Subject: 7 tonne welding positioner

Hello,

We make welding equipment for heavy fabricators. Several of them weld gearbox housings, pump bases and flanged frames, and have to turn the job with a crane between seams. We want to offer them a tilting rotary welding positioner. Please design it for about 12 machines a year, sold in the middle of the market: price counts, but so does a long life.

It must carry 7,000 kg with the centre of mass 300 mm above the table face and 150 mm off its axis. Tilt runs from level to 135°, fully loaded, in under two minutes. Rotation is endless both ways, for seams 200 mm to 1.4 m in diameter at about 300 mm/min. A job 1.4 m across must turn freely with the table upright. If the power fails, nothing may move.

Jobs are held with M20 T-bolts in 22 mm slots to DIN 650. Welding current is up to 1,000 A. The supply is 415 V, 50 Hz, three-phase, from a 32 A five-pin socket. The operator stands beside the weld and needs the controls in hand, with an emergency stop there and another on the machine.

The table face should be no higher than 1.4 m for loading. The machine, leads aside, must stay within 2.0 m by 2.25 m of floor at any tilt, and weigh no more than 3.5 t so that a works forklift can shift it. The floor is concrete and may be drilled. Expect spatter, grinding dust and 40 °C.

Our works cuts, folds, welds, machines and paints, and cuts gears. We have regular suppliers for castings, forgings, mouldings, heat treatment, drives and electrical gear.

Regards,
Product manager, welding equipment

---

**What seven tonnes off centre asks for**

The load weighs 7,000 × 9.81 = 68.7 kN. Off centre by 150 mm with the table upright, it asks 68.7 × 0.15 = 10.3 kN·m of the rotation drive. For the tilt, the distance from the tilt axis to the table face matters most: each 10 mm costs 0.7 kN·m.

The seams set the speed. At 300 mm/min, a 200 mm diameter needs 0.48 rpm and a 1.4 m diameter 0.07 rpm.

**Placing the axis and the table**

A round table turns on a cradle, which tilts between two walls on channel legs. With the table upright, a 1.4 m job needs the axis more than 700 mm above the floor. At 135° the table's own edge hangs 615 mm below the axis, and a centred 1.4 m job 600 mm tall hangs (270 + 600 + 700) / √2 = 1,110. With the axis at 1,000 mm such a job would meet the floor once it was about 440 tall, so I put the axis at 1,120. The tilt drive's bed stands on two plates to reach it. The legs stay low, because the job's flank passes only 33 mm above them.

Set 150 mm off centre, that job would need 1,216, too high for loading. The trip dog that ends the tilt therefore has two more holes in its trunnion cap, for 110° and 90°. At 110° the job hangs 850 × sin 110° + 870 × cos 70° = 1,096.

The table face lies 270 mm above the axis. That height holds the cradle's top plate, which must pass over the trunnions, then the bull gear, the hub and a 48 mm faceplate. The worst lever is √(570² + 150²) = 589 mm, or 40.5 kN·m. The table and its gear add about 1.4, so the tilt needs 42 kN·m.

The table is 1,200 mm across. One of 1,400 would add 154 kg of plate, all of it above the axis, and a 1.4 m job overhangs the smaller table by only 100 mm.

**Turning 42 kN·m through 135°**

A hydraulic cylinder is the first alternative. Pinned at 400 mm and square to its lever in mid-swing, it has a lever of only 400 × cos 67.5° = 153 mm at the end. The load still asks 35 kN·m there, which means 230 kN, and a burst hose must not drop the job. A toothed sector keeps the same lever throughout, so I use one, on the near side of the cradle.

The sector is cut as part of a 206-tooth wheel and meets a 30-tooth pinion on a 90 mm cross shaft. A reducer directly on that shaft would be simplest. But the cradle's hood comes within 152 mm of the shaft centre when level, and the reducer's case has a radius of 165 mm. The reducer therefore sits lower and drives through 23 and 60 teeth.

With the reducer's 320:1 the total is 5,732:1. The motor's 1,440 rpm becomes 1.5°/s, or 90 s for the full tilt. A 3.7 kW motor gives 24.5 N·m; at an estimated 38% efficiency through a self-locking worm that is 53 kN·m at the axis. A 3 kW motor would give 43, too close to 42 for an estimated efficiency. The inverter's overload trip is set at 44 kN·m and its torque limit at 66. The worm holds the load, backed by a 40 N·m spring-applied brake.

Our largest hob is module 6, so all the teeth are that, made wide and hardened. At 44 kN·m the sector's teeth carry 44 / 0.618 = 71 kN over 84 mm of shared width.

The sector spans 145°. One wedge block on the near wall stops either edge 1.5° past the limits. At full tilt it may take (66 + 35) / 0.45 = 224 kN.

**A spindle that bends with every turn**

A slewing ring would be shorter, but needs a wide, flat seat machined on the finished cradle. A spindle in two tapered roller bearings needs only a turned tube with ground seats. The bearings' outer faces are 370 mm apart.

With the table upright, the spindle's upper shoulder carries 68.7 × 0.5 = 34 kN·m. On 180 mm with a 50 mm bore that is 60 MPa, reversing each turn. The fillet there is ground to R2, the most the bearing allows, which lifts the peak to about 2.6 × 60 = 156 MPa. The spindle is tempered 42CrMo4, at this size about 700 MPa strong. Half of that, less a third for size and surface, is 235 MPa reversing, or 1.5 times the peak. C45, at about 550, would have only 1.2.

A 2.2 kW motor, a 400:1 self-locking reducer, and 23 and 136 teeth give 0.61 rpm and, at the same efficiency, 13 kN·m against the 10.3 needed. A separate fan cools the motor at welding speeds.

**Cradle, walls and legs**

The cradle is a welded box, mostly of 20 mm plate. Its 90 mm trunnion pins turn in sealed, PTFE-lined spherical plain bearings. These align themselves, so the finished base needs no line boring. The near pin carries most of the tooth force as well as the load, about 120 kN at rated torque. On a 65 mm overhang that gives 109 MPa.

The walls are 25 mm S355. Their front edges slope at 45°, because at 135° the table lies parallel to them, with its band 55 mm clear.

Tilted about 75°, the load can hang 54 mm ahead of the front feet. That tips with 3.7 kN·m, which the machine's own 3,100 kg resists if its centre lies 122 mm behind the same edge. Twelve M20 anchors hold it down as well.

**Welding current off an endless axis**

A return clamp on the job would wind up its cable. Two sprung copper brushes rub on the bare underside of the table instead. At 500 A each they carry 0.35 A/mm². Two cables of 185 mm² lead to sockets at the rear.

Nothing else crosses the rotating joint. The two return cables and the rotation motor's cable cross the tilt axis in hanging loops, each in its own lane between stacked clamps.

**Controls**

A side cabinet holds both inverters, so the tilt direction doesn't depend on the socket's phase order. The pendant hangs on the cabinet. Tilt runs only while its button is held. Each emergency stop opens both channels of a safety relay. This drops the main contactor and closes the brake, and separately takes the torque from both inverters by their safe-torque-off inputs. A single master relay, if it stuck, would disable both stops, so it serves only the final limits.

**Making twelve a year**

At this volume patterns and dies don't pay. Plates are laser-cut and welded, round pieces turned from bar, gears hobbed and hardened. Housings and bearing seats are machined as small pieces where possible. Motors, reducers, bearings and switchgear are bought.

**Assembly and service**

The gears are shrunk onto the keyed cross shaft, which is swung in before its housings are pushed on from outside. Shims under the reducer set its mesh. Shims behind the sector square it to its pinion, and the play in its bolt holes sets the depth. Dowels then fix both. The cradle enters 30 mm toward the far wall, since the sector overlaps the stop block by 25, and slides back into mesh. The trunnion pins follow, then the table.

The tilt drive is reached through a 900 × 600 mm rear opening. The rotation drive is under a screwed hood, and the lower spindle bearing has a grease nipple.

**Check against the brief**

- Load of 7,000 kg: to be tested. Both drives have the torque by calculation, but the tilt trip is only 5% above the need and the efficiency is estimated, so a proof load must confirm it. If it trips, the setting must rise and the teeth be sized for that.
- Tilt: met for time, 135° in 90 s, and by 10 mm for range with a centred job up to 1.4 m across and 600 mm tall, about what a centre of mass at 300 mm means; the frame's sag has still to be taken off that. Missed for the same job set 150 mm off centre, which must stop at 110°, and for taller ones: the buyer has to say whether less tilt will do or the table may stand higher.
- Rotation: endless, and 0.61 rpm meets the top speed. Steadiness at 0.07 rpm, under 6 Hz at the motor, is to be tested.
- Upright job of 1.4 m: met, 420 mm clear of the floor when centred.
- Power failure: both worms are self-locking; holding under vibration is to be tested. Only the tilt has a brake; if the table creeps, its motor needs one too.
- T-slots: met, size 22.
- Welding current: met by rating, 2 × 600 A; brush contact is to be tested.
- Supply: met, about 18 A of 32.
- Controls: met, in hand, with an emergency stop on the pendant and another on the door, both on two channels.
- Loading height: met, 1,390 mm of 1,400.
- Floor space: met, 1.79 × 2.02 m with the table's swing, within 2.0 × 2.25.
- Mass: about 3,100 kg, estimated; to be weighed.
- Forklift: missed. Only 15 mm lies under legs and cross members, and the two M30 wall eyes would be pulled sideways. It needs fork pockets, or eyes rated for that pull.
- Spatter, dust and 40 °C: to be tested. The bearings are sealed and the cabinet has a filter and fan, but the teeth of sector and table gear run open and need regular cleaning. Sector and pinion can draw in a hand, and the fixed guard that they need is missed, as below.
- Long life: not shown. Gears, bearings and brushes have to be calculated for yearly hours that the buyer must give.
- Price: not costed.

The weak spots stay open. Module 6 is small for this load: if one pinion tooth took 71 kN at its tip, its root would see about 395 MPa before the notch there is counted, and half as much again at the torque limit. The spindle's R2 fillet is sharp, and its 1.5 leaves out the rubbing of the bearing ring pressed on beside it. The six M20 screws between table and spindle take 68.7 × 0.41 = 28 kN·m, also reversing, and their class and preload aren't set. A broken tooth, spindle or screw joint would drop the load: all three need a full strength calculation before release, then wider teeth, a thicker spindle or stronger screws if it falls short. The tilt limit is set by hand, and a job too large for it would be driven into the floor, so the data plate must list the limit for each size. The model's plate is still blank, and whether a plate is enough must be settled before release.

The guard for sector and pinion has still to be worked out. It must close both sides of the mesh, and the side toward the pinion's hub, yet go in after the cradle, because the sector slides through its place. The model that follows doesn't have it, and release waits for it.

design.py (build123d, millimetres) builds the pieces and their assembly, and ends with product, the parts list, where each made piece names the folder of its shop programs. Its other words: bodies: what moves as one, the first standing still; joins: how the copies of a body hold; joints: a tree, each at 0 in the pose drawn; couples: gears, screws, belts and cables; followers: pushed along until they touch; springs: their two ends; cables: drawn only; order: each copy with the way it comes from, and how far; show: about six seconds of the product at work; carries: the load of its use; yearly: how many are made in a year; spec: the ratings, loads, sizes and flows of such a product; drives: what moves each axis; tools: tool points with their payload; tolerances: datums, sizes and fits that matter, by piece. Part 1 of 4:

FILE: design.py
"""Gear-tilted welding positioner, 7 t: a slotted table turns on a cradle that tilts between two walls."""

from collections import namedtuple
from functools import cache
from math import acos, asin, atan2, cos, degrees, hypot, pi, radians, sin, sqrt, tan

from build123d import *


# A turned piece: the z at which it starts, (diameter, to z) steps outside and inside, and its edge chamfer.
Turned = namedtuple("Turned", "start outside inside edge", defaults=((), 1))
# A hole: diameter, depth (None goes through), and whether it is tapped.
Bore = namedtuple("Bore", "d depth tapped", defaults=(None, False))


def polar(radius, angle, centre=(0, 0)):
    return centre[0] + radius * cos(radians(angle)), centre[1] + radius * sin(radians(angle))


def circle(radius, count, first=0, centre=(0, 0)):
    return [polar(radius, first + k * 360 / count, centre) for k in range(count)]


def corners(x, y, centre=(0, 0)):
    return [(centre[0] + i * x, centre[1] + j * y) for i in (1, -1) for j in (1, -1)]


# ---- Standards
PITCH = {3: 0.5, 4: 0.7, 5: 0.8, 6: 1, 8: 1.25, 10: 1.5, 12: 1.75, 16: 2, 20: 2.5, 24: 3, 30: 3.5}  # ISO 261
CORE = {3: 2.5, 4: 3.3, 5: 4.2, 6: 5, 8: 6.8, 10: 8.5, 12: 10.2, 16: 14, 20: 17.5, 24: 21, 30: 26.5}
CLEAR = {3: 3.4, 4: 4.5, 5: 5.5, 6: 6.6, 8: 9, 10: 11, 12: 13.5, 16: 17.5, 20: 22, 24: 26}  # ISO 273
HEX_FLATS = {4: 7, 5: 8, 6: 10, 8: 13, 10: 16, 12: 18, 16: 24, 24: 36}
HEX_HEAD = {8: 5.3, 10: 6.4, 12: 7.5, 16: 10, 24: 15}
NUT_HEIGHT = {4: 3.2, 5: 4.7, 8: 6.8, 10: 8.4}
CAP_HEAD = {5: 8.5, 8: 13, 10: 16, 12: 18, 16: 24, 20: 30}
KEY_FLATS = {4: 3, 5: 4, 6: 5, 8: 6, 10: 8, 12: 10, 16: 14, 20: 17}
CLINCH_HOLE, CLINCH_BODY = {4: 5.4, 5: 6.4}, {4: 7.9, 5: 8.7}
COUNTERSUNK = 2.24  # ISO 10642: head over shank
M20_SEAT_D, M20_SEAT_DEPTH = 33, 21  # DIN 974 counterbore
EDGE_BREAK = 0.3  # ISO 13715, on the cut edges that a hand meets

# ---- Pose and axes
AXIS_Z = 1120
TILT, TILT_RANGE, OVERRUN = 38, 135, 1.5
SPIN = -25
FACE = 270  # tilt axis to table face
PAYLOAD, LOAD_HEIGHT, LOAD_OFFSET = 7000, 300, 150

# ---- Gearing
MODULE, PRESSURE_ANGLE, BACKLASH = 6, 20, 0.4
HOB_TIP = MODULE / 4
SECTOR_TEETH, TILT_PINION_TEETH = 206, 30
DRIVE_GEAR_TEETH, REDUCER_PINION_TEETH, BULL_TEETH = 60, 23, 136
WORM_RATIO, PLANET_RATIO, MOTOR_RPM = 80, {"Tilt": 4, "Rotation": 5}, 1440


def tip(teeth):
    return MODULE * (teeth + 2)


def centres(one, other):
    return MODULE * (one + other) / 2


# ---- Base
LEG_OUT, LEG_W, LEG_H, LEG_T = 670, 90, 180, 12
LEG_FRONT, REAR = -530, 1340
NOSE_LEN, NOSE_ANGLE, NOSE_T = 185, 18, 8
FOOT_T, FOOT_W, FOOT_L, FOOT_X = 15, 160, 170, 645
FOOT_Y = (-450, 430, 1255)
ANCHORS, ANCHOR_D = [(52, -55), (52, 55)], 24  # M20 anchors
BASE_TOP = FOOT_T + LEG_H
LEG_LEN = REAR - LEG_FRONT - NOSE_T
NOSE_RISE = NOSE_T / cos(radians(NOSE_ANGLE))
NOSE_TOP_LEN = NOSE_LEN / cos(radians(NOSE_ANGLE))
NOSE_END_LEN = LEG_H - NOSE_RISE - (NOSE_LEN - NOSE_T / 2) * tan(radians(NOSE_ANGLE))
CROSS_LEN, COPE_LEN, COPE_DEPTH = 2 * (LEG_OUT - LEG_T), LEG_W - LEG_T, LEG_T + 0.5
CROSS_WEBS = ((390, 1), (850, -1), (REAR, -1))  # web face and the way the flanges point
WALL_X, WALL_T = 600, 25
WALL_OUT = WALL_X + WALL_T
FLANGE_W, FLANGE_T = 75, 10
WALL_FRONT, NOSE_R, KNEE_R, CORNER_R = 385, 95, 15, 30
WALL_TOP = AXIS_Z + NOSE_R
TOP_FRONT, TOP_T, TOP_W = 735, 8, 2 * (LEG_OUT - FLANGE_W)
HATCH_W, HATCH_H, HATCH_Z, HATCH_R = 900, 600, AXIS_Z - 440, 30
COVER_T, COVER_LAP = 3, 30
COVER_SCREWS = [(i * (HATCH_W + COVER_LAP) / 2, j * (HATCH_H + COVER_LAP) / 2) for i in (-1, 0, 1) for j in (-1, 0, 1) if i or j]
VENT_L, VENT_W, VENT_PITCH, VENT_COUNT = 160, 8, 22, 7
RETURN_SOCKETS, SOCKET_HOLE = [(-480, AXIS_Z - 40), (-380, AXIS_Z - 40)], 32.5
PANEL_Y, PANEL_T, PANEL_H = 440, 10, 440
BED_T, BED_W = 20, 330
STAND_X, STAND_T, STAND_H = 145, 20, 120  # two plates under the bed, so far either side of the reducer's middle
BED_Z = BASE_TOP + STAND_H
Shim = namedtuple("Shim", "w length t slot")
REDUCER_SHIM, SECTOR_SHIM = Shim(50, 50, 5, 17), Shim(60, 75, 2, 26)  # leaves are added or taken out to set each mesh
BED_FRONT, BED_REAR = PANEL_Y + PANEL_T, CROSS_WEBS[1][0]
EYE_AT, EYE_THREAD, EYE_NUT_H = (345, AXIS_Z), 30, 15  # DIN 580, ISO 4035
DATA_AT, DATA_W, DATA_H, DATA_T = (522, AXIS_Z - 45), 190, 180, 1
WALL_GLANDS = [(960, 270), (1040, 270)]
GLAND_THREAD, GLAND_HOLE, CABLE_D, WALL_GLAND_HOLE = 25, 25.5, 17, 40  # EN 62444 M25

# ---- Trunnions: self-aligning bearings take up what welding leaves out of line
PIN_D, BALL_D, BALL_W, RACE_D, RACE_W = 90, 115, 60, 130, 50  # GE90-UK-2RS
BALL_X, TRUNNION_SEAT = 613, 146
# Pressed into the wall, the housing closes to a K7 seat for the bearing
TRUNNION_HOUSING = Turned(BALL_X - RACE_W / 2, [(164, WALL_X), (TRUNNION_SEAT + 0.03, 641)], [(RACE_D - 0.01, BALL_X + RACE_W / 2), (116, 641)])
RING_L = 35  # faced to suit the walls as welded, for 0.25 of end play
TRUNNION_RING = Turned(0, [(110, RING_L)], [(PIN_D + 0.2, RING_L)], 0.5)
SLEEVE_END = BALL_X - BALL_W / 2 - RING_L
PIN_IN, PIN_LEN, PIN_LOCK = 120, 300, 88  # depth in the sleeve, length, place of the cross screw
PIN_X = SLEEVE_END - PIN_IN
PIN = Turned(0, [(PIN_D - 0.06, PIN_LEN)], edge=2)
PIN_END_HOLE, PIN_CROSS_HOLE = Bore(12, 26, True), Bore(16, 32, True)
CAP_D, CAP_L, CAP_X = 150, 105, BALL_X + BALL_W / 2
CAP_FLOOR = CAP_X + CAP_L - PIN_X - PIN_LEN - 1  # clear of the pin's end, so that the cap clamps the bearing's inner ring
CAP = Turned(0, [(CAP_D, CAP_L)], [(PIN_D + 0.1, CAP_L - CAP_FLOOR), (0, CAP_L)])

# ---- Limit switches and hard stops
DOG_X, SET_BOLT_X, SET_BOLT_ANGLE, SET_BOLT_L = 720, 698, 25, 35
SWITCH_ANGLES = (-20, -42)
DOG_LEAD = 4.5  # this far before its crown a dog has pushed the roller in by 2, where the switch trips; the final limit opens at 2.6
DOG_ANGLES = (SWITCH_ANGLES[0] + DOG_LEAD, SWITCH_ANGLES[1] - TILT_RANGE - DOG_LEAD)  # on the cradle
LESSER_TILTS = (110, 90)  # the second dog can be moved to end the tilt here, for jobs that would meet the floor
ROLLER_AT, ROLLER_D, SWITCH_STROKE = 93, 14, 5
SWITCH_HEAD, SWITCH_BODY, SWITCH_END, SWITCH_W, SWITCH_T = 118, 150, 255, 52, 44
SWITCH_HOLES = [(165, 17), (240, -17)]
SWITCH_SHIFT, SWITCH_WASHER_T = 4, 1  # slots set each limit by 2.5 degrees either way
SWITCH_PLATE_T, SWITCH_PLATE_R, SWITCH_PLATE_ARC = 6, (135, 262), (-9, -51)
SWITCH_PLATE_X = DOG_X - SWITCH_T / 2 - SWITCH_PLATE_T
SWITCH_POSTS = [polar(r, sum(SWITCH_ANGLES) / 2) for r in (200, 245)]
SWITCH_POST = Turned(0, [(25, SWITCH_PLATE_X - WALL_OUT)], [(CLEAR[8], SWITCH_PLATE_X - WALL_OUT)], 0.5)
SECTOR_HALF = 72.5
# One wedge on the near wall stops either edge of the sector just past the limits
STOP_R, STOP_W, STOP_H = 450, 130, 100
STOP_ANGLE, STOP_HALF = TILT_RANGE / 2 - 90, SECTOR_HALF - TILT_RANGE / 2 - OVERRUN
STOP_L = 2 * STOP_R * tan(radians(STOP_HALF))
GUSSET_L, GUSSET_H, GUSSET_T, GUSSET_TIP, GUSSET_PITCH = 90, 65, 20, 10, 90

# ---- Cradle, in its own frame: x along the tilt axis, y along the table's plane, z toward the table
CRADLE_X, PLATE_T, FRONT_T = 400, 20, 12
CRADLE_IN = CRADLE_X - PLATE_T
CRADLE_TOP, CRADLE_BOTTOM, CRADLE_FRONT, CRADLE_REAR = 90, -320, -365, 682
CHIN, CHIN_ANGLE, CHIN_R = -60, 15, 32
HOOD_KNEE, HOOD_ANGLE, HOOD_R, HEEL_R, HOOD_LAP = -80, 30, 60, 6, 10
CHIN_END = CRADLE_FRONT + (CHIN - CRADLE_BOTTOM) * tan(radians(CHIN_ANGLE))
HEEL = CRADLE_REAR - (HOOD_KNEE - CRADLE_BOTTOM) / tan(radians(HOOD_ANGLE))
HOOD_SLOPE = hypot(CRADLE_REAR - HEEL, HOOD_KNEE - CRADLE_BOTTOM)
BULKHEAD_Y, WEB_X = 150, 240
BOX_REAR, BOX_FLOOR, BOX_ROOF = BULKHEAD_Y + PLATE_T, CRADLE_BOTTOM + PLATE_T, CRADLE_TOP - PLATE_T
CHIN_FOOT = CRADLE_FRONT + (CHIN - BOX_FLOOR) * tan(radians(CHIN_ANGLE))
WEB_FRONT, VENT_D = -270, 40
HOOD_SCREW_X, HOOD_SCREW_Z, HOOD_SCREW_RUNS = CRADLE_X - PLATE_T / 2, 30, (90, 260, 430)
HOOD_VENTS = [(-270, 330), (270, 330)]  # across, and down the slope: inlet and outlet of the motor's fan
SIDE_GLAND = (600, 40)  # in the far side
EDGE_HOLE = Bore(6, 16, True)
SLEEVE_D, SLEEVE_NECK = 140, 120
SLEEVE = Turned(WEB_X, [(SLEEVE_NECK - 0.4, CRADLE_X), (SLEEVE_D, SLEEVE_END)], [(60, PIN_X), (PIN_D, SLEEVE_END)])
LOCK_SEAT_D, LOCK_SEAT = 26, 64

# ---- Sector
RIM_IN, RIM_X, RIM_W = 555, 430, 90
GUARD_R, GUARD_T, GUARD_TIP = 645, 5, 25
GUARD_SCREWS = [polar(575, 22.5 * k) for k in range(-3, 4)]
SECTOR_WEB_X, SECTOR_WEB_T, SECTOR_NOTCH = 460, 25, SLEEVE_D / 2 + 2
EDGE_W, EDGE_T, EDGE_LEN, EDGE_MITRE = 80, 25, 500, 45
PAD_Y, PAD_DROP, PAD_PITCH, PAD_W, PAD_L = 168, 227.5, 95, 80, 170
PAD_T = SECTOR_WEB_X - SECTOR_SHIM.t - CRADLE_X
SECTOR_BOLTS, SECTOR_DOWELS = corners(PAD_PITCH / 2, PAD_Y, (PAD_DROP, 0)), [(PAD_DROP, PAD_Y), (PAD_DROP, -PAD_Y)]
DOWEL_D, DOWEL_L, WASHER_T = 25, 60, 4  # ISO 8735, ISO 7089
PULL_HOLE = Bore(16, 24, True)
DOWEL_SEAT = DOWEL_D - 0.03

# ---- Cross shaft
SHAFT_ANGLE = -23
SHAFT_AT = polar(centres(SECTOR_TEETH, TILT_PINION_TEETH), SHAFT_ANGLE, (0, AXIS_Z))
SHAFT_D, ROLLER_BEARING_D, ROLLER_BEARING_W, BEARING_X = 90, 160, 48, 530  # BS2-2218-2RS
SHAFT_FIT = SHAFT_D + 0.02  # m5, for the bearings
SHAFT_HALF = BEARING_X + ROLLER_BEARING_W - 1
HUB_L, HUB_D, HUB_NOSE, HUB_NOSE_D = 170, 135, 16, 108
HUB_X = BEARING_X - HUB_L
TILT_PINION_W, DRIVE_GEAR_W = 95, 75
SHRINK = 0.06  # gears go on at 150 C; their grip carries the peak torque, and the keys back it up
TILT_PINION, DRIVE_GEAR = (
    Turned(0, [(HUB_D, HUB_L - HUB_NOSE - width), (tip(teeth), HUB_L - HUB_NOSE), (HUB_NOSE_D, HUB_L)], [(SHAFT_D - SHRINK, HUB_L)])
    for teeth, width in ((TILT_PINION_TEETH, TILT_PINION_W), (DRIVE_GEAR_TEETH, DRIVE_GEAR_W)))
Key = namedtuple("Key", "w h length in_shaft in_hub")
SHAFT_KEY, PINION_KEY = Key(25, 14, 140, 9, 5.4), Key(20, 12, 90, 7.5, 4.9)  # DIN 6885
SHAFT_KEY_X = HUB_X + HUB_L / 2
SHAFT_END_HOLE = Bore(16, 36, True)
SPACER_D, SPACER_WALL = 101.6, 5.6  # EN 10220
END_PLATE_T = 10
END_PLATE = Turned(0, [(105, END_PLATE_T)], [(CLEAR[16], END_PLATE_T)])
HOUSING_SEAT, HOUSING_FLANGE_T = 184, 18
HOUSING = Turned(BEARING_X, [(HOUSING_SEAT - 0.15, WALL_OUT), (236, WALL_OUT + HOUSING_FLANGE_T), (170, 668)],
                 [(ROLLER_BEARING_D, BEARING_X + ROLLER_BEARING_W + 1), (144, 650), (0, 668)], 1.5)
HOUSING_SCREWS = circle(105, 6, 30)
# Guard over the drive gear and its pinion, from the front panel's edge to under the top plate
SHIELD_X, SHIELD_FOOT, SHIELD_TOP, SHIELD_REAR, SHIELD_TAB, SHIELD_SLOT = 418, BASE_TOP + PANEL_H + 5, AXIS_Z - 80, 860, 30, HUB_D + 12
SHIELD_SCREWS = [*[(PANEL_Y - 18, z) for z in (AXIS_Z - 430, AXIS_Z - 160)], *[(y, SHIELD_TOP + 18) for y in (490, 820)]]

# ---- Geared motors, in their own frame: output along z, worm along x, motor toward -x
WORM_Y, CASE_R, MOTOR_X = -160, 165, -210
OUTPUT_D, OUTPUT_SHOULDER, PINION_W = 70, 120, 95
REDUCER_FLANGE_Z, REDUCER_PILOT, REDUCER_SCREWS = 110, 180, circle(130, 6, 30)
REDUCER_FOOT, REDUCER_LUG_T, REDUCER_FEET = 255, 20, corners(110, 118)
REDUCER_DOWELS, FOOT_DOWEL_D = [(112, 75), (-112, -75)], 20  # ISO 2338
Motor = namedtuple("Motor", "d core stack body brake cowl shaft_fan")
TILT_MOTOR, ROTATION_MOTOR = Motor(220, 110, 140, 260, 65, 65, True), Motor(196, 98, 115, 260, 0, 75, False)  # IEC 112M and 100L
FAN_D, FAN_H = 172, 51  # it cools the rotation motor at any speed
TERMINAL_BOX_Z = 100
PINION_KEY_SEAT = Pos(OUTPUT_D / 2 - PINION_KEY.in_shaft, 0, OUTPUT_SHOULDER + PINION_W / 2 - 1)
REDUCER_PINION = Turned(0, [(tip(REDUCER_PINION_TEETH), PINION_W)], [(OUTPUT_D - SHRINK, PINION_W)])
TILT_REDUCER_X, TILT_REDUCER_Z = -305, BED_Z + BED_T + REDUCER_SHIM.t + REDUCER_FOOT
TILT_REDUCER_Y = SHAFT_AT[0] - sqrt(centres(DRIVE_GEAR_TEETH, REDUCER_PINION_TEETH) ** 2 - (SHAFT_AT[1] - TILT_REDUCER_Z) ** 2)
BED_HOLES, BED_DOWELS = ([(-across, TILT_REDUCER_Y - BED_FRONT - along) for along, across in spots] for spots in (REDUCER_FEET, REDUCER_DOWELS))
ROTATION_ANGLE = 66
NIP_R, NIP_LEG, NIP_T, NIP_H = 95, 65, 5, 80  # guard round the pinion
ROTATION_AT = polar(centres(BULL_TEETH, REDUCER_PINION_TEETH), ROTATION_ANGLE)

# ---- Spindle
Taper = namedtuple("Taper", "bore outside width")
UPPER_BEARING, LOWER_BEARING = Taper(180, 250, 45), Taper(140, 210, 45)  # 32936 and 32028 X
UPPER_Z, LOWER_Z = 70, -300  # back faces of the cones
CAGE_PROUD, CAGE_ROOM_D, CAGE_ROOM = 3, 228, 12  # the upper shoulder bears on the cup alone
GRIP = 0.05  # interference of pressed rings and keys
UPPER_JOURNAL, UPPER_SEAT, LOWER_SEAT = UPPER_BEARING.bore + GRIP, UPPER_BEARING.outside - GRIP, LOWER_BEARING.outside - GRIP
SEAL_BORE, SEAL_W, SEAL_Z = 220, 15, 80  # DIN 3760
TUBE_TOP, TUBE_BOTTOM, TUBE_D, TUBE_END_D = SEAL_Z + SEAL_W, -340, 292, 286
TUBE = Turned(TUBE_BOTTOM, [(TUBE_END_D - 0.4, BOX_FLOOR), (TUBE_D, BOX_ROOF), (TUBE_END_D - 0.1, TUBE_TOP)],
              [(LOWER_SEAT, LOWER_Z + LOWER_BEARING.width), (192, UPPER_Z - UPPER_BEARING.width - CAGE_ROOM),
               (CAGE_ROOM_D, UPPER_Z - UPPER_BEARING.width), (UPPER_SEAT, TUBE_TOP)])
TABLE_T, TABLE_BORE, HEAD_D, HEAD_TOP, SPINDLE_BORE = 48, 90, 260, 160, 50
PILOT_L, PILOT_PLAY = 25, 0.1
TABLE_BACK = FACE - TABLE_T
LOCKNUT_H, LOCKNUT_PITCH, SPINDLE_END = 32, 2, -335  # KMT 28
CORE_PLUG_D, CORE_PLUG_H, CORE_PLUG_SEAT = 55, 10, 14  # DIN 443; it keeps what falls into the table's bore from the bearings
SPINDLE = Turned(SPINDLE_END, [(LOWER_BEARING.bore, LOWER_Z + 50), (165, UPPER_Z - 50), (UPPER_JOURNAL, UPPER_Z), (SEAL_BORE, 105),
                               (HEAD_D - PILOT_PLAY, HEAD_TOP)], [(CORE_PLUG_D, SPINDLE_END + CORE_PLUG_SEAT), (SPINDLE_BORE, HEAD_TOP)], 1.5)
SPINDLE_FILLETS = {SPINDLE.outside[1]: 5, SPINDLE.outside[2]: 2}  # where the neck and the upper journal meet their shoulders; a 32936 takes R2 at most
SPINDLE_THREAD_END = LOWER_Z + 3
HEAD_HOLE, TUBE_HOLE, TUBE_SCREWS = Bore(20, 36, True), Bore(8, 18, True), circle(124, 6)
SPINDLE_COVER_T, COVER_NIPPLE_AT = 12, (92, 0)
SPINDLE_COVER = Turned(-SPINDLE_COVER_T, [(280, 0), (LOWER_BEARING.outside - 0.2, 4)])

# ---- Table
TABLE_D, TABLE_SCREWS = 1200, circle(100, 6)
TABLE_DOWELS, TABLE_DOWEL_D, TABLE_DOWEL_L = circle(120, 2, 30), 12, 60  # ISO 2338
SLOT_START, SLOT_W, SLOT_DEPTH, SLOT_HEAD_W, SLOT_HEAD_H = 156, 22, 38, 37, 16  # DIN 650, size 22
SLOT_DRAINS, DRAIN_D = [p for r in (250, 450, 560) for p in circle(r, 4)], 7  # hold the plate on the mill
RING_RADII, RING_DEPTH = (200, 300, 400, 500), 0.5
BAND_D, BAND_T, BAND_H = 1198, 8, 72
BULL_W, BULL_BORE = 50, 310
BULL_Z = HEAD_TOP - BULL_W
HUB_OD = 440  # the hub centres on the spindle's head, and gear and faceplate on the hub
TABLE_HUB = Turned(HEAD_TOP - PILOT_L, [(BULL_BORE - PILOT_PLAY, HEAD_TOP), (HUB_OD, TABLE_BACK), (TABLE_BORE - PILOT_PLAY, TABLE_BACK + PILOT_L)],
                   [(HEAD_D, HEAD_TOP), (SPINDLE_BORE, TABLE_BACK + PILOT_L)])
GEAR_SCREWS, GEAR_SEAT_DEPTH, GEAR_SCREW_HOLE = circle(185, 12, 15), 25, Bore(20, 27, True)
GEAR_WINDOWS, GEAR_WINDOW_D = circle(300, 8), 110
GEAR_HOLDS = circle(360, 4, 22.5)  # hold the blank on the mill

# ---- Welding return
BRUSH_X, BRUSH_D, BRUSH_HEAD, BRUSH_STEM, BRUSH_FOOT = 320, 45, 90, 24, 5
HOLDER_W, HOLDER_D, HOLDER_Z, HOLDER_H, HOLDER_FLOOR = 90, 70, 20, 140, 42
HOLDER_SCREWS, HOLDER_WASHER_T = [(-28, 20), (28, 20)], 2.5
BRUSH_Y = CRADLE_FRONT - HOLDER_D / 2
BRUSH = Turned(BRUSH_FOOT, [(BRUSH_STEM - 0.3, TABLE_BACK - BRUSH_HEAD), (BRUSH_D - 0.3, TABLE_BACK)])
RETURN_D = 24  # H01N2-D, 185 mm2
WALL_CLAMP_Y, WALL_CLAMP_Z, ROOF_CLAMP_X, ROOF_CLAMP_Y, DROP_CLAMP_Z = (690, 900), (AXIS_Z + 60, AXIS_Z + 20, AXIS_Z - 20), (-250, 300), 1000, AXIS_Z - 300
SIDE_CLAMPS, FRONT_CLAMP_Z = [(-230, -50, 90), (-230, -10, 90), (330, 30, -90)], -25  # y, z and turn on the cradle
# Three cables hang between two stacked clamps, one on the cradle and one on the gear guard
STACK_W, STACK_L, STACK_LANES, LOOP_AT = 40, 30, (40, 70, 100), (310, AXIS_Z - 360)
CRADLE_STACK, GUARD_STACK = (110, -60), (2 * COVER_T - WALL_X, PANEL_Y - STACK_W / 2, AXIS_Z - 105)
BRUSH_HOLE, LUG_T, LUG_REACH, LUG_W, LUG_D = Bore(12, 26, True), 5, 82, 37, 28
SPRING_D, SPRING_WIRE, SPRING_COILS, SPRING_FREE = 40, 4, 7, 100
SPRING_FITTED = TABLE_BACK - BRUSH_HEAD - HOLDER_Z - HOLDER_FLOOR

# ---- Cabinet, in its own frame: x to the rear, y up, z out from the wall
CAB_X, CAB_Y, CAB_Z = 690, 1005, 687.5
CAB_W, CAB_H, CAB_D, CAB_LIP, SHEET_T, SHEET_R, CAB_END_T = 560, 625, 277, 18, 2, 4, 3
DOOR_GAP, DOOR_D = 1, 25
DOOR_FACE = CAB_D + DOOR_GAP + DOOR_D
SILL_W, COLLAR_T, COLLAR_H, COLLAR_R, COLLAR_SET = 12, 3, 20, 6, 2.5  # a collar round the opening is the gutter and the gasket's land
OPENING_W, OPENING_H = CAB_W - 2 * CAB_LIP, CAB_H - 2 * (CAB_END_T + SILL_W)
COLLAR_W, COLLAR_L = OPENING_W + 2 * COLLAR_SET, OPENING_H + 2 * COLLAR_SET  # on its centre line
GASKET_W, GASKET_T = 12, 6  # the shut door squeezes it by a third
CAB_MOUNTS = corners(245, 282)
INSULATOR_L = 40
CAB_POST = Turned(0, [(30, CAB_X - INSULATOR_L - WALL_OUT)], edge=0.5)
LOUVRE_L, LOUVRE_W, LOUVRE_H, LOUVRE_PITCH, LOUVRE_COUNT, LOUVRE_Z = 75, 14, 6, 24, 5, 180
LOUVRE_ROWS = ((-1, -205), (1, 110))  # side and lowest louvre
FILTER_W, FILTER_H, FILTER_T = 92, 130, 10  # behind the forward louvres
CAB_FAN_W, CAB_FAN_T, CAB_FAN_SCREWS = 120, 25, corners(52.5, 52.5)  # it blows out through the rear louvres
HINGE_Y, HINGE_L, HINGE_LEAF, HINGE_T, HINGE_HOLE = (222, -232), 50, 24, 6, 14
HINGE_Z = CAB_D + DOOR_GAP / 2
EARTH_AT, PEG_AT = (-288, 215), (205, 122)  # on the forward side: up, out
DOOR_EARTH_AT, STUD_L, STUD_FLANGE, TOOTHED_T = (-200, -270), 16, 1, 0.8
BACK_EARTH_AT, WALL_EARTH_AT = (150, -280), (30, -280)  # behind the cabinet
LOOM_D, LOOM_Y, CLAMP_H, LOOM_Z, LOOM_DOOR_X = 9, (-140, -20, 100, 220), 40, 238, -175
LOOM_HANG, LOOM_R = 110, 45  # depth of a loop under its clamps, and radius of the bends above them
CAB_EYES = [(s * 240, CAB_D / 2) for s in (1, -1)]  # on the end plates: to the rear, out
CAB_GLANDS = {"limits": (-120, 70), "rotation": (-20, 180), "tilt": (40, 180), "supply": (170, 70), "pendant": (160, 235)}
HOOK_W, HOOK_DROP, HOOK_LIP, HOOK_TAB, HOOK_Z, HOOK_SCREWS = 255, 75, 28, 40, 150, [(-254, 60), (-254, 240)]
METER_AT, METER_CUT = (-55, 180), (92, 45)  # IEC 61554, 96 x 48
BUTTON_HOLE, BUTTON_THREAD, BUTTON_BACK, LEGEND_T = 22.5, 22, 48, 1  # IEC 60947-5-1
LAMPS_AT, DOOR_STOP_AT, ISOLATOR_AT = [(-90, 42), (0, 42), (90, 42)], (0, -68), (0, -178)
ISOLATOR_SCREWS, ISOLATOR_T, ISOLATOR_H = [(-30, 30), (30, -30)], 10, 24
LOCKS_AT, LOCK_HOLE, LOCK_CAM_T, LOCK_REACH = [(232, 210), (232, -220)], 16.5, 4, DOOR_D + DOOR_GAP + SHEET_T
CAM_L, CAM_W, CAM_RAMP_W, CAM_RAMP_H = 32, 18, 7, 3.2  # the ramps draw the door onto its gasket
CHASSIS_W, CHASSIS_H, CHASSIS_T = 520, 590, 4
CHASSIS_Z = SHEET_T + NUT_HEIGHT[10]
RAIL_Y, RAIL_L, RAIL_SCREW_X, RAIL_H = (190, -190), 440, 205, 7.5  # EN 60715
RAIL_X = {"breaker": -172, "control": -116, "main": -64, "brake": -16, "safety": 22, "supply": 160}
CONTACTOR, BREAKER = (45, 80, 95, 4), (54, 82, 75, 3)  # width, height, depth, poles
DEVICE_SIZES = {"breaker": BREAKER, "control": BREAKER, "main": CONTACTOR, "brake": CONTACTOR, "supply": (55, 90, 105, 4), "safety": (22.5, 90, 110, 2)}
STRIP = (380, 52, 52, 38)
INVERTER_X, INVERTER_SCREWS = {"rotation": 45, "tilt": 185}, corners(45, 100)
PLUG_AT, PLUG_R = (480, 1480), 36
CARD_AT, CARD_W, CARD_H, CARD_T, CARD_HOLES, STANDOFF_H = (-135, 0), 160, 100, 1.6, [*corners(75, 45), (0, 45), (0, -45)], 10
CARD_BLOCKS = {"door": (-58, 1), "coils": (-39, 1), "tilt": (-19, 1), "safety": (20, 1), "supply": (50, 1),
               "pendant": (-38, -1), "limits": (22, -1), "rotation": (54, -1)}  # x and edge

# ---- Pendant, in its own frame: x across, y up from the bottom, z from the back to the lid
PENDANT_W, PENDANT_H, PENDANT_D, PENDANT_LIP, PENDANT_LEAN, PENDANT_Z = 150, 320, 108, 22, 8, 635
BUTTON_X, BUTTON_PITCH, PILOT_HOLE = 38, 54, 8.2
TOGGLE_THREAD, TOGGLE_HOLE, TOGGLE_BACK = 12, 12.2, 26
PENDANT_CONTROLS = [(0, 0), *[(column, row) for column in (1, -1) for row in (2, -1, -2)]]
LID_SCREWS = corners(58, PENDANT_H / 2 - 14, (0, PENDANT_H / 2))
PEG_D, PEG_HEAD, PEG_SHOULDER, PEG_NECK, KEYHOLE_DROP = 10, 18, 34.3, 39, 30
PEG_WASHER_D, PEG_WASHER_T = 50, 3
PEG = Turned(PEG_WASHER_T, [(PEG_HEAD, PEG_SHOULDER), (PEG_D, PEG_NECK), (PEG_HEAD, PEG_NECK + 4)], edge=0.5)
PEG_HOLE = Bore(6, 16, True)
PENDANT_HEEL = SHEET_R * (sin(radians(PENDANT_LEAN)) + cos(radians(PENDANT_LEAN)) - 1)
KEYHOLE_TOP = (CAB_Z + PEG_AT[0] + PEG_D / 2 - PENDANT_Z + SHEET_T * sin(radians(PENDANT_LEAN))) / cos(radians(PENDANT_LEAN))


def control(column, row):
    """A place on the pendant's lid."""
    return column * BUTTON_X, PENDANT_H / 2 + row * BUTTON_PITCH


# ---- Sketches and features that many pieces use
LOW = (Align.CENTER, Align.CENTER, Align.MIN)
HIGH = (Align.CENTER, Align.CENTER, Align.MAX)
FLIP = Rot(180, 0, 0)


def contour(steps, start, edge, outside):
    """(radius, z) along the steps of a turned piece, with a chamfer at each edge."""
    way, points = (1 if outside else -1), []
    for k, (d, end) in enumerate(steps):
        for z, other, lean in ((start, k - 1, 1), (end, k + 1, -1)):
            drop = way * (d - steps[other][0]) / 2 if 0 <= other < len(steps) else 2 * edge
            cut = min(edge, drop / 2) if d and drop > 0 else 0
            points += [(d / 2 - way * cut, z), (d / 2, z + lean * cut)][::lean] if cut else [(d / 2, z)]
        start = end
    return points


def half_section(piece):
    inside = piece.inside or [(0, piece.outside[-1][1])]
    while not inside[-1][0] and len(inside) > 1:
        inside = inside[:-1]
    points = contour(piece.outside, piece.start, piece.edge, True)
    if inside[-1][1] < piece.outside[-1][1]:
        points += [(0, piece.outside[-1][1]), (0, inside[-1][1]), *contour([*inside, (0, 0)], piece.start, piece.edge, False)[-3::-1]]
    else:
        points += contour(inside, piece.start, piece.edge, False)[::-1]
    return radial(*points)


def radial(*points):
    """A sketch of (radius, z) points, to be revolved about z."""
    with BuildSketch(Plane.XZ) as sketch:
        Polygon(*points, align=None)
    return sketch.sketch


def bent_section(plane, points, radii, t):
    """The section of bent sheet: one face follows the points, and the metal lies to their left."""
    with BuildSketch(plane) as sketch:
        with BuildLine():
            FilletPolyline(*points, radius=radii)
            offset(amount=t, side=Side.LEFT)
        make_face()
    return sketch.sketch


def break_edges(part, t, edge=EDGE_BREAK):
    """Chamfers the cut edges of sheet of that thickness, but for those of round holes. With edge 0 it stays as it leaves the brake."""
    normals = {}
    for face in part.faces():
        for rim in face.edges():
            normals.setdefault(rim, []).append(face.normal_at(rim @ 0.5))
    square = [rim for rim, n in normals.items() if rim.length > 1.01 * t and not rim.is_closed and abs(n[0].dot(n[-1])) < 0.5]
    return chamfer(square, edge) if edge else part


def drill_depth(hole):
    return hole.depth + 4 * PITCH[hole.d] * hole.tapped


def drill(hole, *places):
    """Holes into the face at each place, along its -z. A blind thread has its core hole and the drill's point below it."""
    r = hole.d / 2
    if hole.depth is None:
        with Locations(*places):
            Hole(r)
        return
    core, deep = CORE[hole.d] / 2, drill_depth(hole)
    shape = radial((0, 2), (r, 2), (r, -hole.depth), (core, -hole.depth), (core, -deep), (0, -deep - core * tan(radians(31))))
    with Locations(*places):
        add(Solid.revolve(shape.face(), 360, Axis.Z), mode=Mode.SUBTRACT)


def level(points, z):
    return [(x, y, z) for x, y in points]


def place(origin, z, x=(1, 0, 0)):
    return Location(Plane(origin, x_dir=x, z_dir=z))


def on_round(radius, angle, z):
    """A place on a round face, its z pointing outward."""
    return place((*polar(radius, angle), z), (*polar(1, angle), 0), (0, 0, 1))


def gear_sketch(teeth):
    """A whole wheel of involute teeth, one of them on +x."""
    pitch_r, alpha, step = MODULE * teeth / 2, radians(PRESSURE_ANGLE), 360 / teeth
    top, depth, thick = pitch_r + MODULE, 1.25 * MODULE - HOB_TIP, pi * MODULE / 2 - BACKLASH
    land = (pi * MODULE - thick) / 2 - depth * tan(alpha) - HOB_TIP / cos(alpha)

    def involute(r):
        return tan(a := acos(pitch_r * cos(alpha) / r)) - a

    def root(lean):
        """(radius, angle) of the fillet that the hob's rounded tip leaves."""
        x, y = depth * tan(lean) + HOB_TIP * sin(lean), pitch_r - depth - HOB_TIP * cos(lean)
        return hypot(x, y), step / 2 - degrees(atan2(x, y) - (depth * tan(lean) - land) / pitch_r)

    flank = [root(radians(a)) for a in (0, 20, 40, 55, 65, 90 - PRESSURE_ANGLE)]
    radii = [flank[-1][0] + (top - flank[-1][0]) * (k / 5) ** 1.3 for k in range(1, 6)]
    flank += [(r, degrees(thick / 2 / pitch_r + involute(pitch_r) - involute(r))) for r in radii]
    with BuildLine() as tooth:
        for s in (1, -1):
            Spline(*[polar(r, s * a) for r, a in flank])
        CenterArc((0, 0), top, -flank[-1][1], 2 * flank[-1][1])
        CenterArc((0, 0), *flank[0], step - 2 * flank[0][1])
    return Face(Wire([edge.rotate(Axis.Z, k * step) for k in range(teeth) for edge in tooth.edges()]))


def arc_sketch(inner, outer, half_angle):
    with BuildSketch() as sketch:
        with BuildLine():
            for r in (inner, outer):
                CenterArc((0, 0), r, -half_angle, 2 * half_angle)
            for a in (half_angle, -half_angle):
                Line(polar(inner, a), polar(outer, a))
        make_face()
    return sketch.sketch


def wall_corners(inset):
    """The corners of a wall's edge, so far inside the flange's outer face, and their radii."""
    slope = AXIS_Z - (NOSE_R - inset) * sqrt(2)
    front, top, rear = WALL_FRONT + inset, WALL_TOP - inset, REAR - inset
    return [(front, BASE_TOP), (front, slope - front), (slope - top, top), (rear, top), (rear, BASE_TOP)], [KNEE_R + inset, NOSE_R - inset, CORNER_R - inset]


def hood_point(run, out=0):
    """(y, z) on the cradle's sloping edge, so far down from its knee."""
    return polar(out, HOOD_ANGLE - 90, polar(-run, HOOD_ANGLE, (CRADLE_REAR, HOOD_KNEE)))


def hood_screws(out=0):
    """(y, z) and outward angle of each screw of the hood cover."""
    return [((CRADLE_REAR + out, HOOD_SCREW_Z), 0), *[(hood_point(run, out), HOOD_ANGLE - 90) for run in HOOD_SCREW_RUNS]]


def holder_holes():
    """(x, z) of the brush holders' screws on the cradle's front."""
    return [(s * BRUSH_X + x, HOLDER_Z + z) for s in (1, -1) for x, z in HOLDER_SCREWS]


def hinge_holes(z):
    return [(y + s * HINGE_HOLE, z) for y in HINGE_Y for s in (1, -1)]


def louvre_places():
    """Side and height of each louvre."""
    return [(s, y + k * LOUVRE_PITCH) for s, y in LOUVRE_ROWS for k in range(LOUVRE_COUNT)]


def chassis_threads():
    """Thread and place of each tapped hole in the mounting plate."""
    return [*[(4, (s * RAIL_SCREW_X, y)) for y in RAIL_Y for s in (1, -1)],
            *[(4, (middle + x, y)) for middle in INVERTER_X.values() for x, y in INVERTER_SCREWS],
            *[(3, (CARD_AT[0] + x, CARD_AT[1] + y)) for x, y in CARD_HOLES]]


# ---- Base weldment
def channel_section():
    with BuildSketch(Plane.YZ) as sketch:
        Rectangle(LEG_H, LEG_W, align=(Align.CENTER, Align.MIN))
        with Locations((0, LEG_T)):
            Rectangle(LEG_H - 2 * LEG_T, LEG_W, align=(Align.CENTER, Align.MIN), mode=Mode.SUBTRACT)
    return sketch.sketch


def make_far_leg():
    knee, top = NOSE_LEN - NOSE_T, LEG_H / 2
    with BuildPart() as leg:
        extrude(channel_section(), LEG_LEN)
        with BuildSketch():
            Polygon((0, top - NOSE_RISE - knee * tan(radians(NOSE_ANGLE))), (knee, top - NOSE_RISE), (knee, top), (0, top), align=None)
        extrude(amount=LEG_W, mode=Mode.SUBTRACT)
        chamfer(leg.faces().sort_by(Axis.X)[-1].edges(), EDGE_BREAK)
    return leg.part


def make_near_leg():
    with BuildPart() as leg:
        add(mirror(make_far_leg(), Plane.XZ, mode=Mode.PRIVATE))
    return leg.part


def mitred_flat(length, t, width, start, end):
    """A flat bar along x, t thick along y, its ends mitred."""
    a, b = (t / 2 * tan(radians(angle)) for angle in (start, end))
    with BuildPart() as flat:
        with BuildSketch():
            Polygon((-a, -t / 2), (length - b, -t / 2), (length + b, t / 2), (a, t / 2), align=None)
        extrude(amount=width / 2, both=True)
    return flat.part


def make_nose_top():
    return mitred_flat(NOSE_TOP_LEN, NOSE_T, LEG_W, NOSE_ANGLE, NOSE_ANGLE)


def make_nose_end():
    return mitred_flat(NOSE_END_LEN, NOSE_T, LEG_W, 0, -NOSE_ANGLE)


def make_foot():
    with BuildPart() as foot:
        with BuildSketch():
            RectangleRounded(FOOT_W, FOOT_L, 5)
            with Locations(*ANCHORS):
                Circle(ANCHOR_D / 2, mode=Mode.SUBTRACT)
        extrude(amount=FOOT_T)
    return foot.part


def make_cross_member():
    with BuildPart() as member:
        extrude(channel_section(), CROSS_LEN / 2, both=True)
        with Locations(*corners((CROSS_LEN - COPE_LEN) / 2, (LEG_H - COPE_DEPTH) / 2)):
            Box(COPE_LEN, COPE_DEPTH, LEG_W, align=LOW, mode=Mode.SUBTRACT)
    return member.part


def wall_holes(near):
    """Thread and place of the small tapped holes of a wall."""
    housing = [(12, (SHAFT_AT[0] + y, SHAFT_AT[1] + z)) for y, z in HOUSING_SCREWS]
    outside = [*[(y, AXIS_Z + z) for y, z in SWITCH_POSTS], (CAB_Y + WALL_EARTH_AT[0], CAB_Z + WALL_EARTH_AT[1])]
    return housing + [(8, at) for at in (outside if near else SHIELD_SCREWS)]


def wall(near):
    points, radii = wall_corners(FLANGE_T)
    with BuildPart() as plate:
        with BuildSketch():
            with BuildLine():
                FilletPolyline(*points, radius=radii)
                Line(points[-1], points[0])
            make_face()
        extrude(amount=WALL_T)
        drill(Bore(TRUNNION_SEAT), (0, AXIS_Z))
        drill(Bore(HOUSING_SEAT), SHAFT_AT)
        drill(Bore(EYE_THREAD), EYE_AT)
        for thread, at in wall_holes(near):
            drill(Bore(thread), at)
        if near:
            drill(Bore(WALL_GLAND_HOLE), *WALL_GLANDS)
    return plate.part


def make_near_wall():
    return wall(True)


def make_far_wall():
    return wall(False)


def make_wall_flange():
    with BuildPart() as flange:
        extrude(bent_section(Plane.XY, *wall_corners(FLANGE_T), FLANGE_T), FLANGE_W / 2, both=True)
    return flange.part


def make_top_plate(edge=EDGE_BREAK):
    rear = Plane((0, REAR, HATCH_Z), x_dir=(1, 0, 0), z_dir=(0, -1, 0))
    with BuildPart() as plate:
        extrude(bent_section(Plane.YZ, [(REAR, BASE_TOP), (REAR, WALL_TOP), (TOP_FRONT, WALL_TOP)], CORNER_R, TOP_T), TOP_W / 2, both=True)
        with BuildSketch(rear):
            RectangleRounded(HATCH_W, HATCH_H, HATCH_R)
            with Locations(*COVER_SCREWS):
                Circle(6 / 2)
            with Locations(*[(x, z - HATCH_Z) for x, z in RETURN_SOCKETS]):
                Circle(SOCKET_HOLE / 2)
        extrude(amount=TOP_T, mode=Mode.SUBTRACT)
        break_edges(plate.part, TOP_T, edge)
    return plate.part


def make_rear_cover():
    with BuildPart() as cover:
        with BuildSketch():
            RectangleRounded(HATCH_W + 2 * COVER_LAP, HATCH_H + 2 * COVER_LAP, 10)
            with Locations(*COVER_SCREWS):
                Circle(CLEAR[6] / 2 + 0.7, mode=Mode.SUBTRACT)
            with Locations((TILT_REDUCER_X, -200), (-TILT_REDUCER_X, -200)), GridLocations(0, VENT_PITCH, 1, VENT_COUNT):
                SlotOverall(VENT_L, VENT_W, mode=Mode.SUBTRACT)
        extrude(amount=COVER_T)
    return cover.part


def make_front_panel():
    with BuildPart() as panel:
        Box(2 * WALL_X, PANEL_H, PANEL_T, align=(Align.CENTER, Align.MIN, Align.MIN))
    return panel.part


def make_drive_bed():
    with BuildPart() as bed:
        Box(BED_W, BED_REAR - BED_FRONT, BED_T, align=(Align.CENTER, Align.MIN, Align.MIN))
        drill(Bore(16), *BED_HOLES)
        drill(Bore(FOOT_DOWEL_D), *BED_DOWELS)
    return bed.part


def make_bed_stand():
    with BuildPart() as stand:
        Box(BED_REAR - BED_FRONT, STAND_H, STAND_T, align=(Align.MIN, Align.MIN, Align.CENTER))
    return stand.part


def make_stop_block():
    return mitred_flat(STOP_L, STOP_W, STOP_H, -STOP_HALF, STOP_HALF)


def make_stop_gusset():
    with BuildPart() as gusset:
        with BuildSketch():
            Polygon((0, 0), (GUSSET_L, 0), (GUSSET_L, GUSSET_TIP), (GUSSET_TIP, GUSSET_H), (0, GUSSET_H), align=None)
        extrude(amount=GUSSET_T)
    return gusset.part


def make_cabinet_post():
    with BuildPart() as post:
        revolve(half_section(CAB_POST), Axis.Z)
        drill(Bore(10), (0, 0))
    return post.part


def make_data_plate():
    with BuildPart() as plate:
        with BuildSketch():
            RectangleRounded(DATA_W, DATA_H, 4)
        extrude(amount=DATA_T)
    return plate.part


# ---- Trunnions and limits
def make_trunnion_housing():
    with BuildPart() as housing:
        revolve(half_section(TRUNNION_HOUSING), Axis.Z)
    return housing.part


def make_trunnion_ring():
    with BuildPart() as spacer:
        revolve(half_section(TRUNNION_RING), Axis.Z)
    return spacer.part


def make_trunnion_pin():
    with BuildPart() as pin:
        revolve(half_section(PIN), Axis.Z)
        drill(PIN_END_HOLE, (0, 0, PIN_LEN))
        drill(PIN_CROSS_HOLE, on_round(PIN_D / 2, 90, PIN_LOCK))
    return pin.part


def cap_holes():
    """Angle and place along the cap of its radial M10 holes: two dogs, the set bolt, and the second dog's other places."""
    return [*[(a, DOG_X - CAP_X) for a in DOG_ANGLES], (SET_BOLT_ANGLE, SET_BOLT_X - CAP_X),
            *[(DOG_ANGLES[1] + TILT_RANGE - tilt, DOG_X - CAP_X) for tilt in LESSER_TILTS]]


def make_trunnion_cap():
    with BuildPart() as cap:
        revolve(half_section(CAP), Axis.Z)
        with Locations((0, 0, CAP_L)):
            CounterSinkHole(CLEAR[12] / 2, 12 * COUNTERSUNK / 2, counter_sink_angle=90)
        with Locations(*[on_round(CAP_D / 2, a, z) for a, z in cap_holes()]):
            Hole(10 / 2, CAP_D / 2 - PIN_D / 4)
    return cap.part


def make_switch_plate():
    with BuildPart() as plate:
        with BuildSketch():
            add(arc_sketch(*SWITCH_PLATE_R, (SWITCH_PLATE_ARC[0] - SWITCH_PLATE_ARC[1]) / 2), rotation=sum(SWITCH_PLATE_ARC) / 2)
            fillet(vertices(), 6)
            with Locations(*[Rot(0, 0, angle) for angle in SWITCH_ANGLES]), Locations(*SWITCH_HOLES):
                SlotCenterToCenter(2 * SWITCH_SHIFT, CLEAR[5], rotation=90, mode=Mode.SUBTRACT)
        extrude(amount=SWITCH_PLATE_T)
        drill(Bore(CLEAR[8]), *SWITCH_POSTS)
    return plate.part


def make_switch_post():
    with BuildPart() as post:
        revolve(half_section(SWITCH_POST), Axis.Z)
    return post.part


def make_cross_shaft():
    with BuildPart() as shaft:
        Cylinder(SHAFT_FIT / 2, 2 * SHAFT_HALF)
        with BuildSketch(Plane.YZ.offset(SHAFT_D / 2 - SHAFT_KEY.in_shaft)):
            with Locations((0, SHAFT_KEY_X), (0, -SHAFT_KEY_X)):
                SlotOverall(SHAFT_KEY.length, SHAFT_KEY.w - GRIP, rotation=90)  # P9
        extrude(amount=SHAFT_KEY.h, mode=Mode.SUBTRACT)
        drill(SHAFT_END_HOLE, *[place((0, 0, s * SHAFT_HALF), (0, 0, s)) for s in (1, -1)])
    return shaft.part


def keyed_gear(blank, teeth, key):
    bore, length = blank.inside[0]
    with BuildPart() as gear:
        extrude(gear_sketch(teeth), length, (0, 0, 1))
        revolve(half_section(blank), Axis.Z, mode=Mode.INTERSECT)
        Box(round(bore) / 2 + key.in_hub, key.w + 0.04, length, align=(Align.MIN, Align.CENTER, Align.MIN), mode=Mode.SUBTRACT)
    return gear.part


def make_tilt_pinion():
    return keyed_gear(TILT_PINION, TILT_PINION_TEETH, SHAFT_KEY)


def make_drive_gear():
    return keyed_gear(DRIVE_GEAR, DRIVE_GEAR_TEETH, SHAFT_KEY)


def make_reducer_pinion():
    return keyed_gear(REDUCER_PINION, REDUCER_PINION_TEETH, PINION_KEY)


def make_distance_tube():
    with BuildPart() as tube:
        Cylinder(SPACER_D / 2, 2 * HUB_X)
        Hole(SPACER_D / 2 - SPACER_WALL)
    return tube.part


def make_end_plate():
    with BuildPart() as plate:
        revolve(half_section(END_PLATE), Axis.Z)
    return plate.part


def make_bearing_housing():
    with BuildPart() as housing:
        revolve(half_section(HOUSING), Axis.Z)
        with Locations(*level(HOUSING_SCREWS, WALL_OUT)):
            Cylinder(CLEAR[12] / 2, HOUSING_FLANGE_T, align=LOW, mode=Mode.SUBTRACT)
    return housing.part


def make_gear_guard(edge=EDGE_BREAK):
    """Its cheek lies on z = 0, x up and y to the rear; it slides in from the front, over the gear's hub."""
    tab, bend = WALL_X - SHIELD_X - COVER_T, 2 * COVER_T
    front = [(PANEL_Y - SHIELD_TAB, tab), (PANEL_Y, tab), (PANEL_Y, 0), (SHIELD_REAR, 0)]
    top = [(SHIELD_FOOT, 0), (SHIELD_TOP, 0), (SHIELD_TOP, tab), (SHIELD_TOP + SHIELD_TAB, tab)]
    with BuildPart() as guard:
        extrude(bent_section(Plane.YZ.offset(SHIELD_FOOT), front, [COVER_T, bend], COVER_T), SHIELD_TOP - bend - SHIELD_FOOT, (1, 0, 0))
        extrude(bent_section(Plane.XZ.offset(-SHIELD_REAR), top, [bend, COVER_T], COVER_T), SHIELD_REAR - bend - PANEL_Y, (0, -1, 0))
        with BuildSketch():
            with Locations((SHAFT_AT[1], SHIELD_REAR)):
                SlotCenterToCenter(2 * (SHIELD_REAR - SHAFT_AT[0]), SHIELD_SLOT, rotation=90)
        extrude(amount=COVER_T, mode=Mode.SUBTRACT)
        drill(Bore(CLEAR[8]), *[(z, y) for y, z in SHIELD_SCREWS])
        break_edges(guard.part, COVER_T, edge)
    return guard.part


# ---- Cradle weldment
def side_edge_places():
    return [place((y, z, PLATE_T / 2), (*polar(1, a), 0), (0, 0, 1)) for (y, z), a in hood_screws()]


def make_near_cradle_side():
    with BuildPart() as plate:
        with BuildSketch():
            with BuildLine():
                FilletPolyline((CRADLE_FRONT, CRADLE_TOP), (CRADLE_FRONT, CHIN), (CHIN_END, CRADLE_BOTTOM), (HEEL, CRADLE_BOTTOM),
                               (CRADLE_REAR, HOOD_KNEE), (CRADLE_REAR, CRADLE_TOP), radius=[CHIN_R, 2, HEEL_R, HOOD_R])
                Line((CRADLE_REAR, CRADLE_TOP), (CRADLE_FRONT, CRADLE_TOP))
            make_face()
            Circle(SLEEVE_NECK / 2, mode=Mode.SUBTRACT)
        extrude(amount=PLATE_T)
        drill(EDGE_HOLE, *side_edge_places())
    return plate.part


def make_far_cradle_side():
    with BuildPart() as plate:
        add(make_near_cradle_side())
        drill(Bore(GLAND_THREAD), SIDE_GLAND)
    return plate.part


def reducer_screws():
    return [(ROTATION_AT[0] + x, ROTATION_AT[1] + y) for x, y in REDUCER_SCREWS]

def make_cradle_top():
    with BuildPart() as plate:
        with Locations((0, CRADLE_FRONT + FRONT_T)):
            Box(2 * CRADLE_IN, CRADLE_REAR - CRADLE_FRONT - FRONT_T, PLATE_T, align=(Align.CENTER, Align.MIN, Align.MIN))
        drill(Bore(TUBE_END_D), (0, 0))
        drill(Bore(REDUCER_PILOT), ROTATION_AT)
        drill(Bore(CLEAR[16]), *reducer_screws())
    return plate.part


def make_cradle_bottom():
    with BuildPart() as plate:
        with Locations((0, CHIN_FOOT)):
            Box(2 * CRADLE_IN, BOX_REAR - CHIN_FOOT, PLATE_T, align=(Align.CENTER, Align.MIN, Align.MIN))
        drill(Bore(TUBE_END_D), (0, 0))
        drill(Bore(VENT_D), (0, WEB_FRONT + VENT_D))
    return plate.part


def make_cradle_front():
    with BuildPart() as plate:
        path = [(CRADLE_FRONT, CRADLE_TOP), (CRADLE_FRONT, CHIN), (CHIN_FOOT, BOX_FLOOR)]
        extrude(bent_section(Plane.YZ, path, CHIN_R, FRONT_T), CRADLE_IN, both=True)
        with Locations(*[place((x, CRADLE_FRONT, z), (0, -1, 0)) for x, z in holder_holes()]):
            Hole(10 / 2, FRONT_T)
    return plate.part


def make_cradle_bulkhead():
    with BuildPart() as plate:
        Box(2 * CRADLE_IN, BOX_ROOF - BOX_FLOOR, PLATE_T, align=(Align.CENTER, Align.MIN, Align.MIN))
    return plate.part


def make_cradle_web():
    with BuildPart() as plate:
        with Locations((WEB_FRONT, BOX_FLOOR)):
            Box(BULKHEAD_Y - WEB_FRONT, BOX_ROOF - BOX_FLOOR, PLATE_T, align=Align.MIN)
        drill(Bore(SLEEVE_NECK), (0, 0))
    return plate.part


def make_pinion_guard():
    """It opens toward -x."""
    with BuildPart() as guard:
        with BuildSketch():
            for r, mode in ((NIP_R + NIP_T / 2, Mode.ADD), (NIP_R - NIP_T / 2, Mode.SUBTRACT)):
                Circle(r, mode=mode)
                Rectangle(NIP_R + NIP_T, 2 * r, align=(Align.MAX, Align.CENTER), mode=mode)
            split(bisect_by=Plane.YZ.offset(-NIP_LEG))
        extrude(amount=NIP_H)
    return guard.part


def make_spindle_tube():
    with BuildPart() as tube:
        revolve(half_section(TUBE), Axis.Z)
        drill(TUBE_HOLE, *[place((x, y, TUBE_BOTTOM), (0, 0, -1)) for x, y in TUBE_SCREWS])
    return tube.part


def make_trunnion_sleeve():
    with BuildPart() as sleeve:
        revolve(half_section(SLEEVE), Axis.Z)
        with Locations(on_round(SLEEVE_D / 2, 90, PIN_X + PIN_LOCK)):
            CounterBoreHole(16.25 / 2, LOCK_SEAT_D / 2, SLEEVE_D / 2 - LOCK_SEAT, SLEEVE_D / 2)
    return sleeve.part


def make_sector_pad():
    with BuildPart() as pad:
        Box(PAD_L, PAD_W, PAD_T, align=LOW)
        drill(Bore(24), (PAD_PITCH / 2, 0), (-PAD_PITCH / 2, 0))
        drill(Bore(DOWEL_SEAT), (0, 0))
    return pad.part


def on_hood(x, run):
    return place((x, *hood_point(run, COVER_T)), (0, *polar(1, HOOD_ANGLE - 90)))


def make_hood_cover():
    path = [(CRADLE_REAR, CRADLE_TOP), (CRADLE_REAR, HOOD_KNEE), (HEEL, CRADLE_BOTTOM), (BOX_REAR - HOOD_LAP, CRADLE_BOTTOM)]
    with BuildPart() as cover:
        extrude(bent_section(Plane.YZ, path, [HOOD_R, HEEL_R], COVER_T), CRADLE_X, both=True)
        with Locations(*[place((s * HOOD_SCREW_X, *at), (0, *polar(1, a))) for at, a in hood_screws(COVER_T) for s in (1, -1)]):
            Hole(CLEAR[6] / 2 + 0.7, COVER_T)
        with BuildSketch(*[Plane(on_hood(*at)) for at in HOOD_VENTS]):
            with GridLocations(0, VENT_PITCH, 1, VENT_COUNT):
                SlotOverall(VENT_L, VENT_W)
        extrude(amount=-COVER_T, mode=Mode.SUBTRACT)
    return cover.part


# ---- Sector, symmetric about x
def make_sector_web():
    with BuildPart() as web:
        extrude(arc_sketch(SECTOR_NOTCH, RIM_IN, SECTOR_HALF), SECTOR_WEB_T, (0, 0, 1))
        drill(Bore(CLEAR[24]), *SECTOR_BOLTS)
        drill(Bore(DOWEL_D), *SECTOR_DOWELS)
    return web.part


def make_sector_rim():
    with BuildPart() as rim:
        with BuildSketch():
            add(gear_sketch(SECTOR_TEETH))
            add(arc_sketch(RIM_IN, GUARD_R, SECTOR_HALF), mode=Mode.INTERSECT)
        extrude(amount=RIM_W, dir=(0, 0, 1))
        drill(EDGE_HOLE, *level(GUARD_SCREWS, RIM_W))
    return rim.part


def make_sector_edge():
    return mitred_flat(EDGE_LEN, EDGE_T, EDGE_W, 0, -EDGE_MITRE)


def make_sector_guard():
    with BuildPart() as guard:
        with BuildSketch():
            add(arc_sketch(RIM_IN, GUARD_R, SECTOR_HALF))
            fillet(vertices().sort_by(lambda v: hypot(v.X, v.Y))[-2:], GUARD_TIP)
        extrude(amount=GUARD_T, dir=(0, 0, 1))
        chamfer(guard.faces().filter_by(Plane.XY).edges(), EDGE_BREAK)
        with Locations(*level(GUARD_SCREWS, GUARD_T)):
            CounterSinkHole(CLEAR[6] / 2, 6 * COUNTERSUNK / 2, counter_sink_angle=90)
    return guard.part


# ---- Spindle and table
def make_spindle():
    with BuildPart() as spindle:
        revolve(half_section(SPINDLE), Axis.Z)
        for (_, z), radius in SPINDLE_FILLETS.items():
            fillet(spindle.edges().filter_by(GeomType.CIRCLE).filter_by_position(Axis.Z, z, z).sort_by(SortBy.RADIUS)[0], radius)
        drill(HEAD_HOLE, *level(TABLE_SCREWS, HEAD_TOP))
    return spindle.part


def make_spindle_cover():
    with BuildPart() as cover:
        revolve(half_section(SPINDLE_COVER), Axis.Z)
        drill(Bore(CLEAR[8]), *TUBE_SCREWS)
        drill(Bore(10), COVER_NIPPLE_AT)
    return cover.part


def gear_screw_places():
    return [place((*at, -TABLE_T), (0, 0, -1)) for at in GEAR_SCREWS]


def make_faceplate():
    with BuildPart() as table:
        Cylinder(TABLE_D / 2, TABLE_T, align=HIGH)
        Hole(TABLE_BORE / 2)
        with Locations(*TABLE_SCREWS):
            CounterBoreHole(CLEAR[20] / 2, M20_SEAT_D / 2, M20_SEAT_DEPTH)
        for width, height in ((SLOT_W, SLOT_DEPTH), (SLOT_HEAD_W, SLOT_HEAD_H)):
            with BuildSketch(Plane.XY.offset(-SLOT_DEPTH)):
                with PolarLocations(SLOT_START + TABLE_D / 4, 4):
                    SlotCenterToCenter(TABLE_D / 2, width)
            extrude(amount=height, mode=Mode.SUBTRACT)
        face, rim = table.faces().sort_by(Axis.Z)[-1], table.faces().filter_by(GeomType.CYLINDER).sort_by(SortBy.AREA)[-1]
        chamfer([*face.edges(), *rim.edges()], EDGE_BREAK)
        drill(Bore(DRAIN_D), *SLOT_DRAINS)
        drill(Bore(TABLE_DOWEL_D), *TABLE_DOWELS)
        drill(GEAR_SCREW_HOLE, *gear_screw_places())
        for r in RING_RADII:  # scored centring rings
            revolve(radial((r, -RING_DEPTH), (r + 2 * RING_DEPTH, RING_DEPTH), (r - 2 * RING_DEPTH, RING_DEPTH)), Axis.Z, mode=Mode.SUBTRACT)
    return table.part
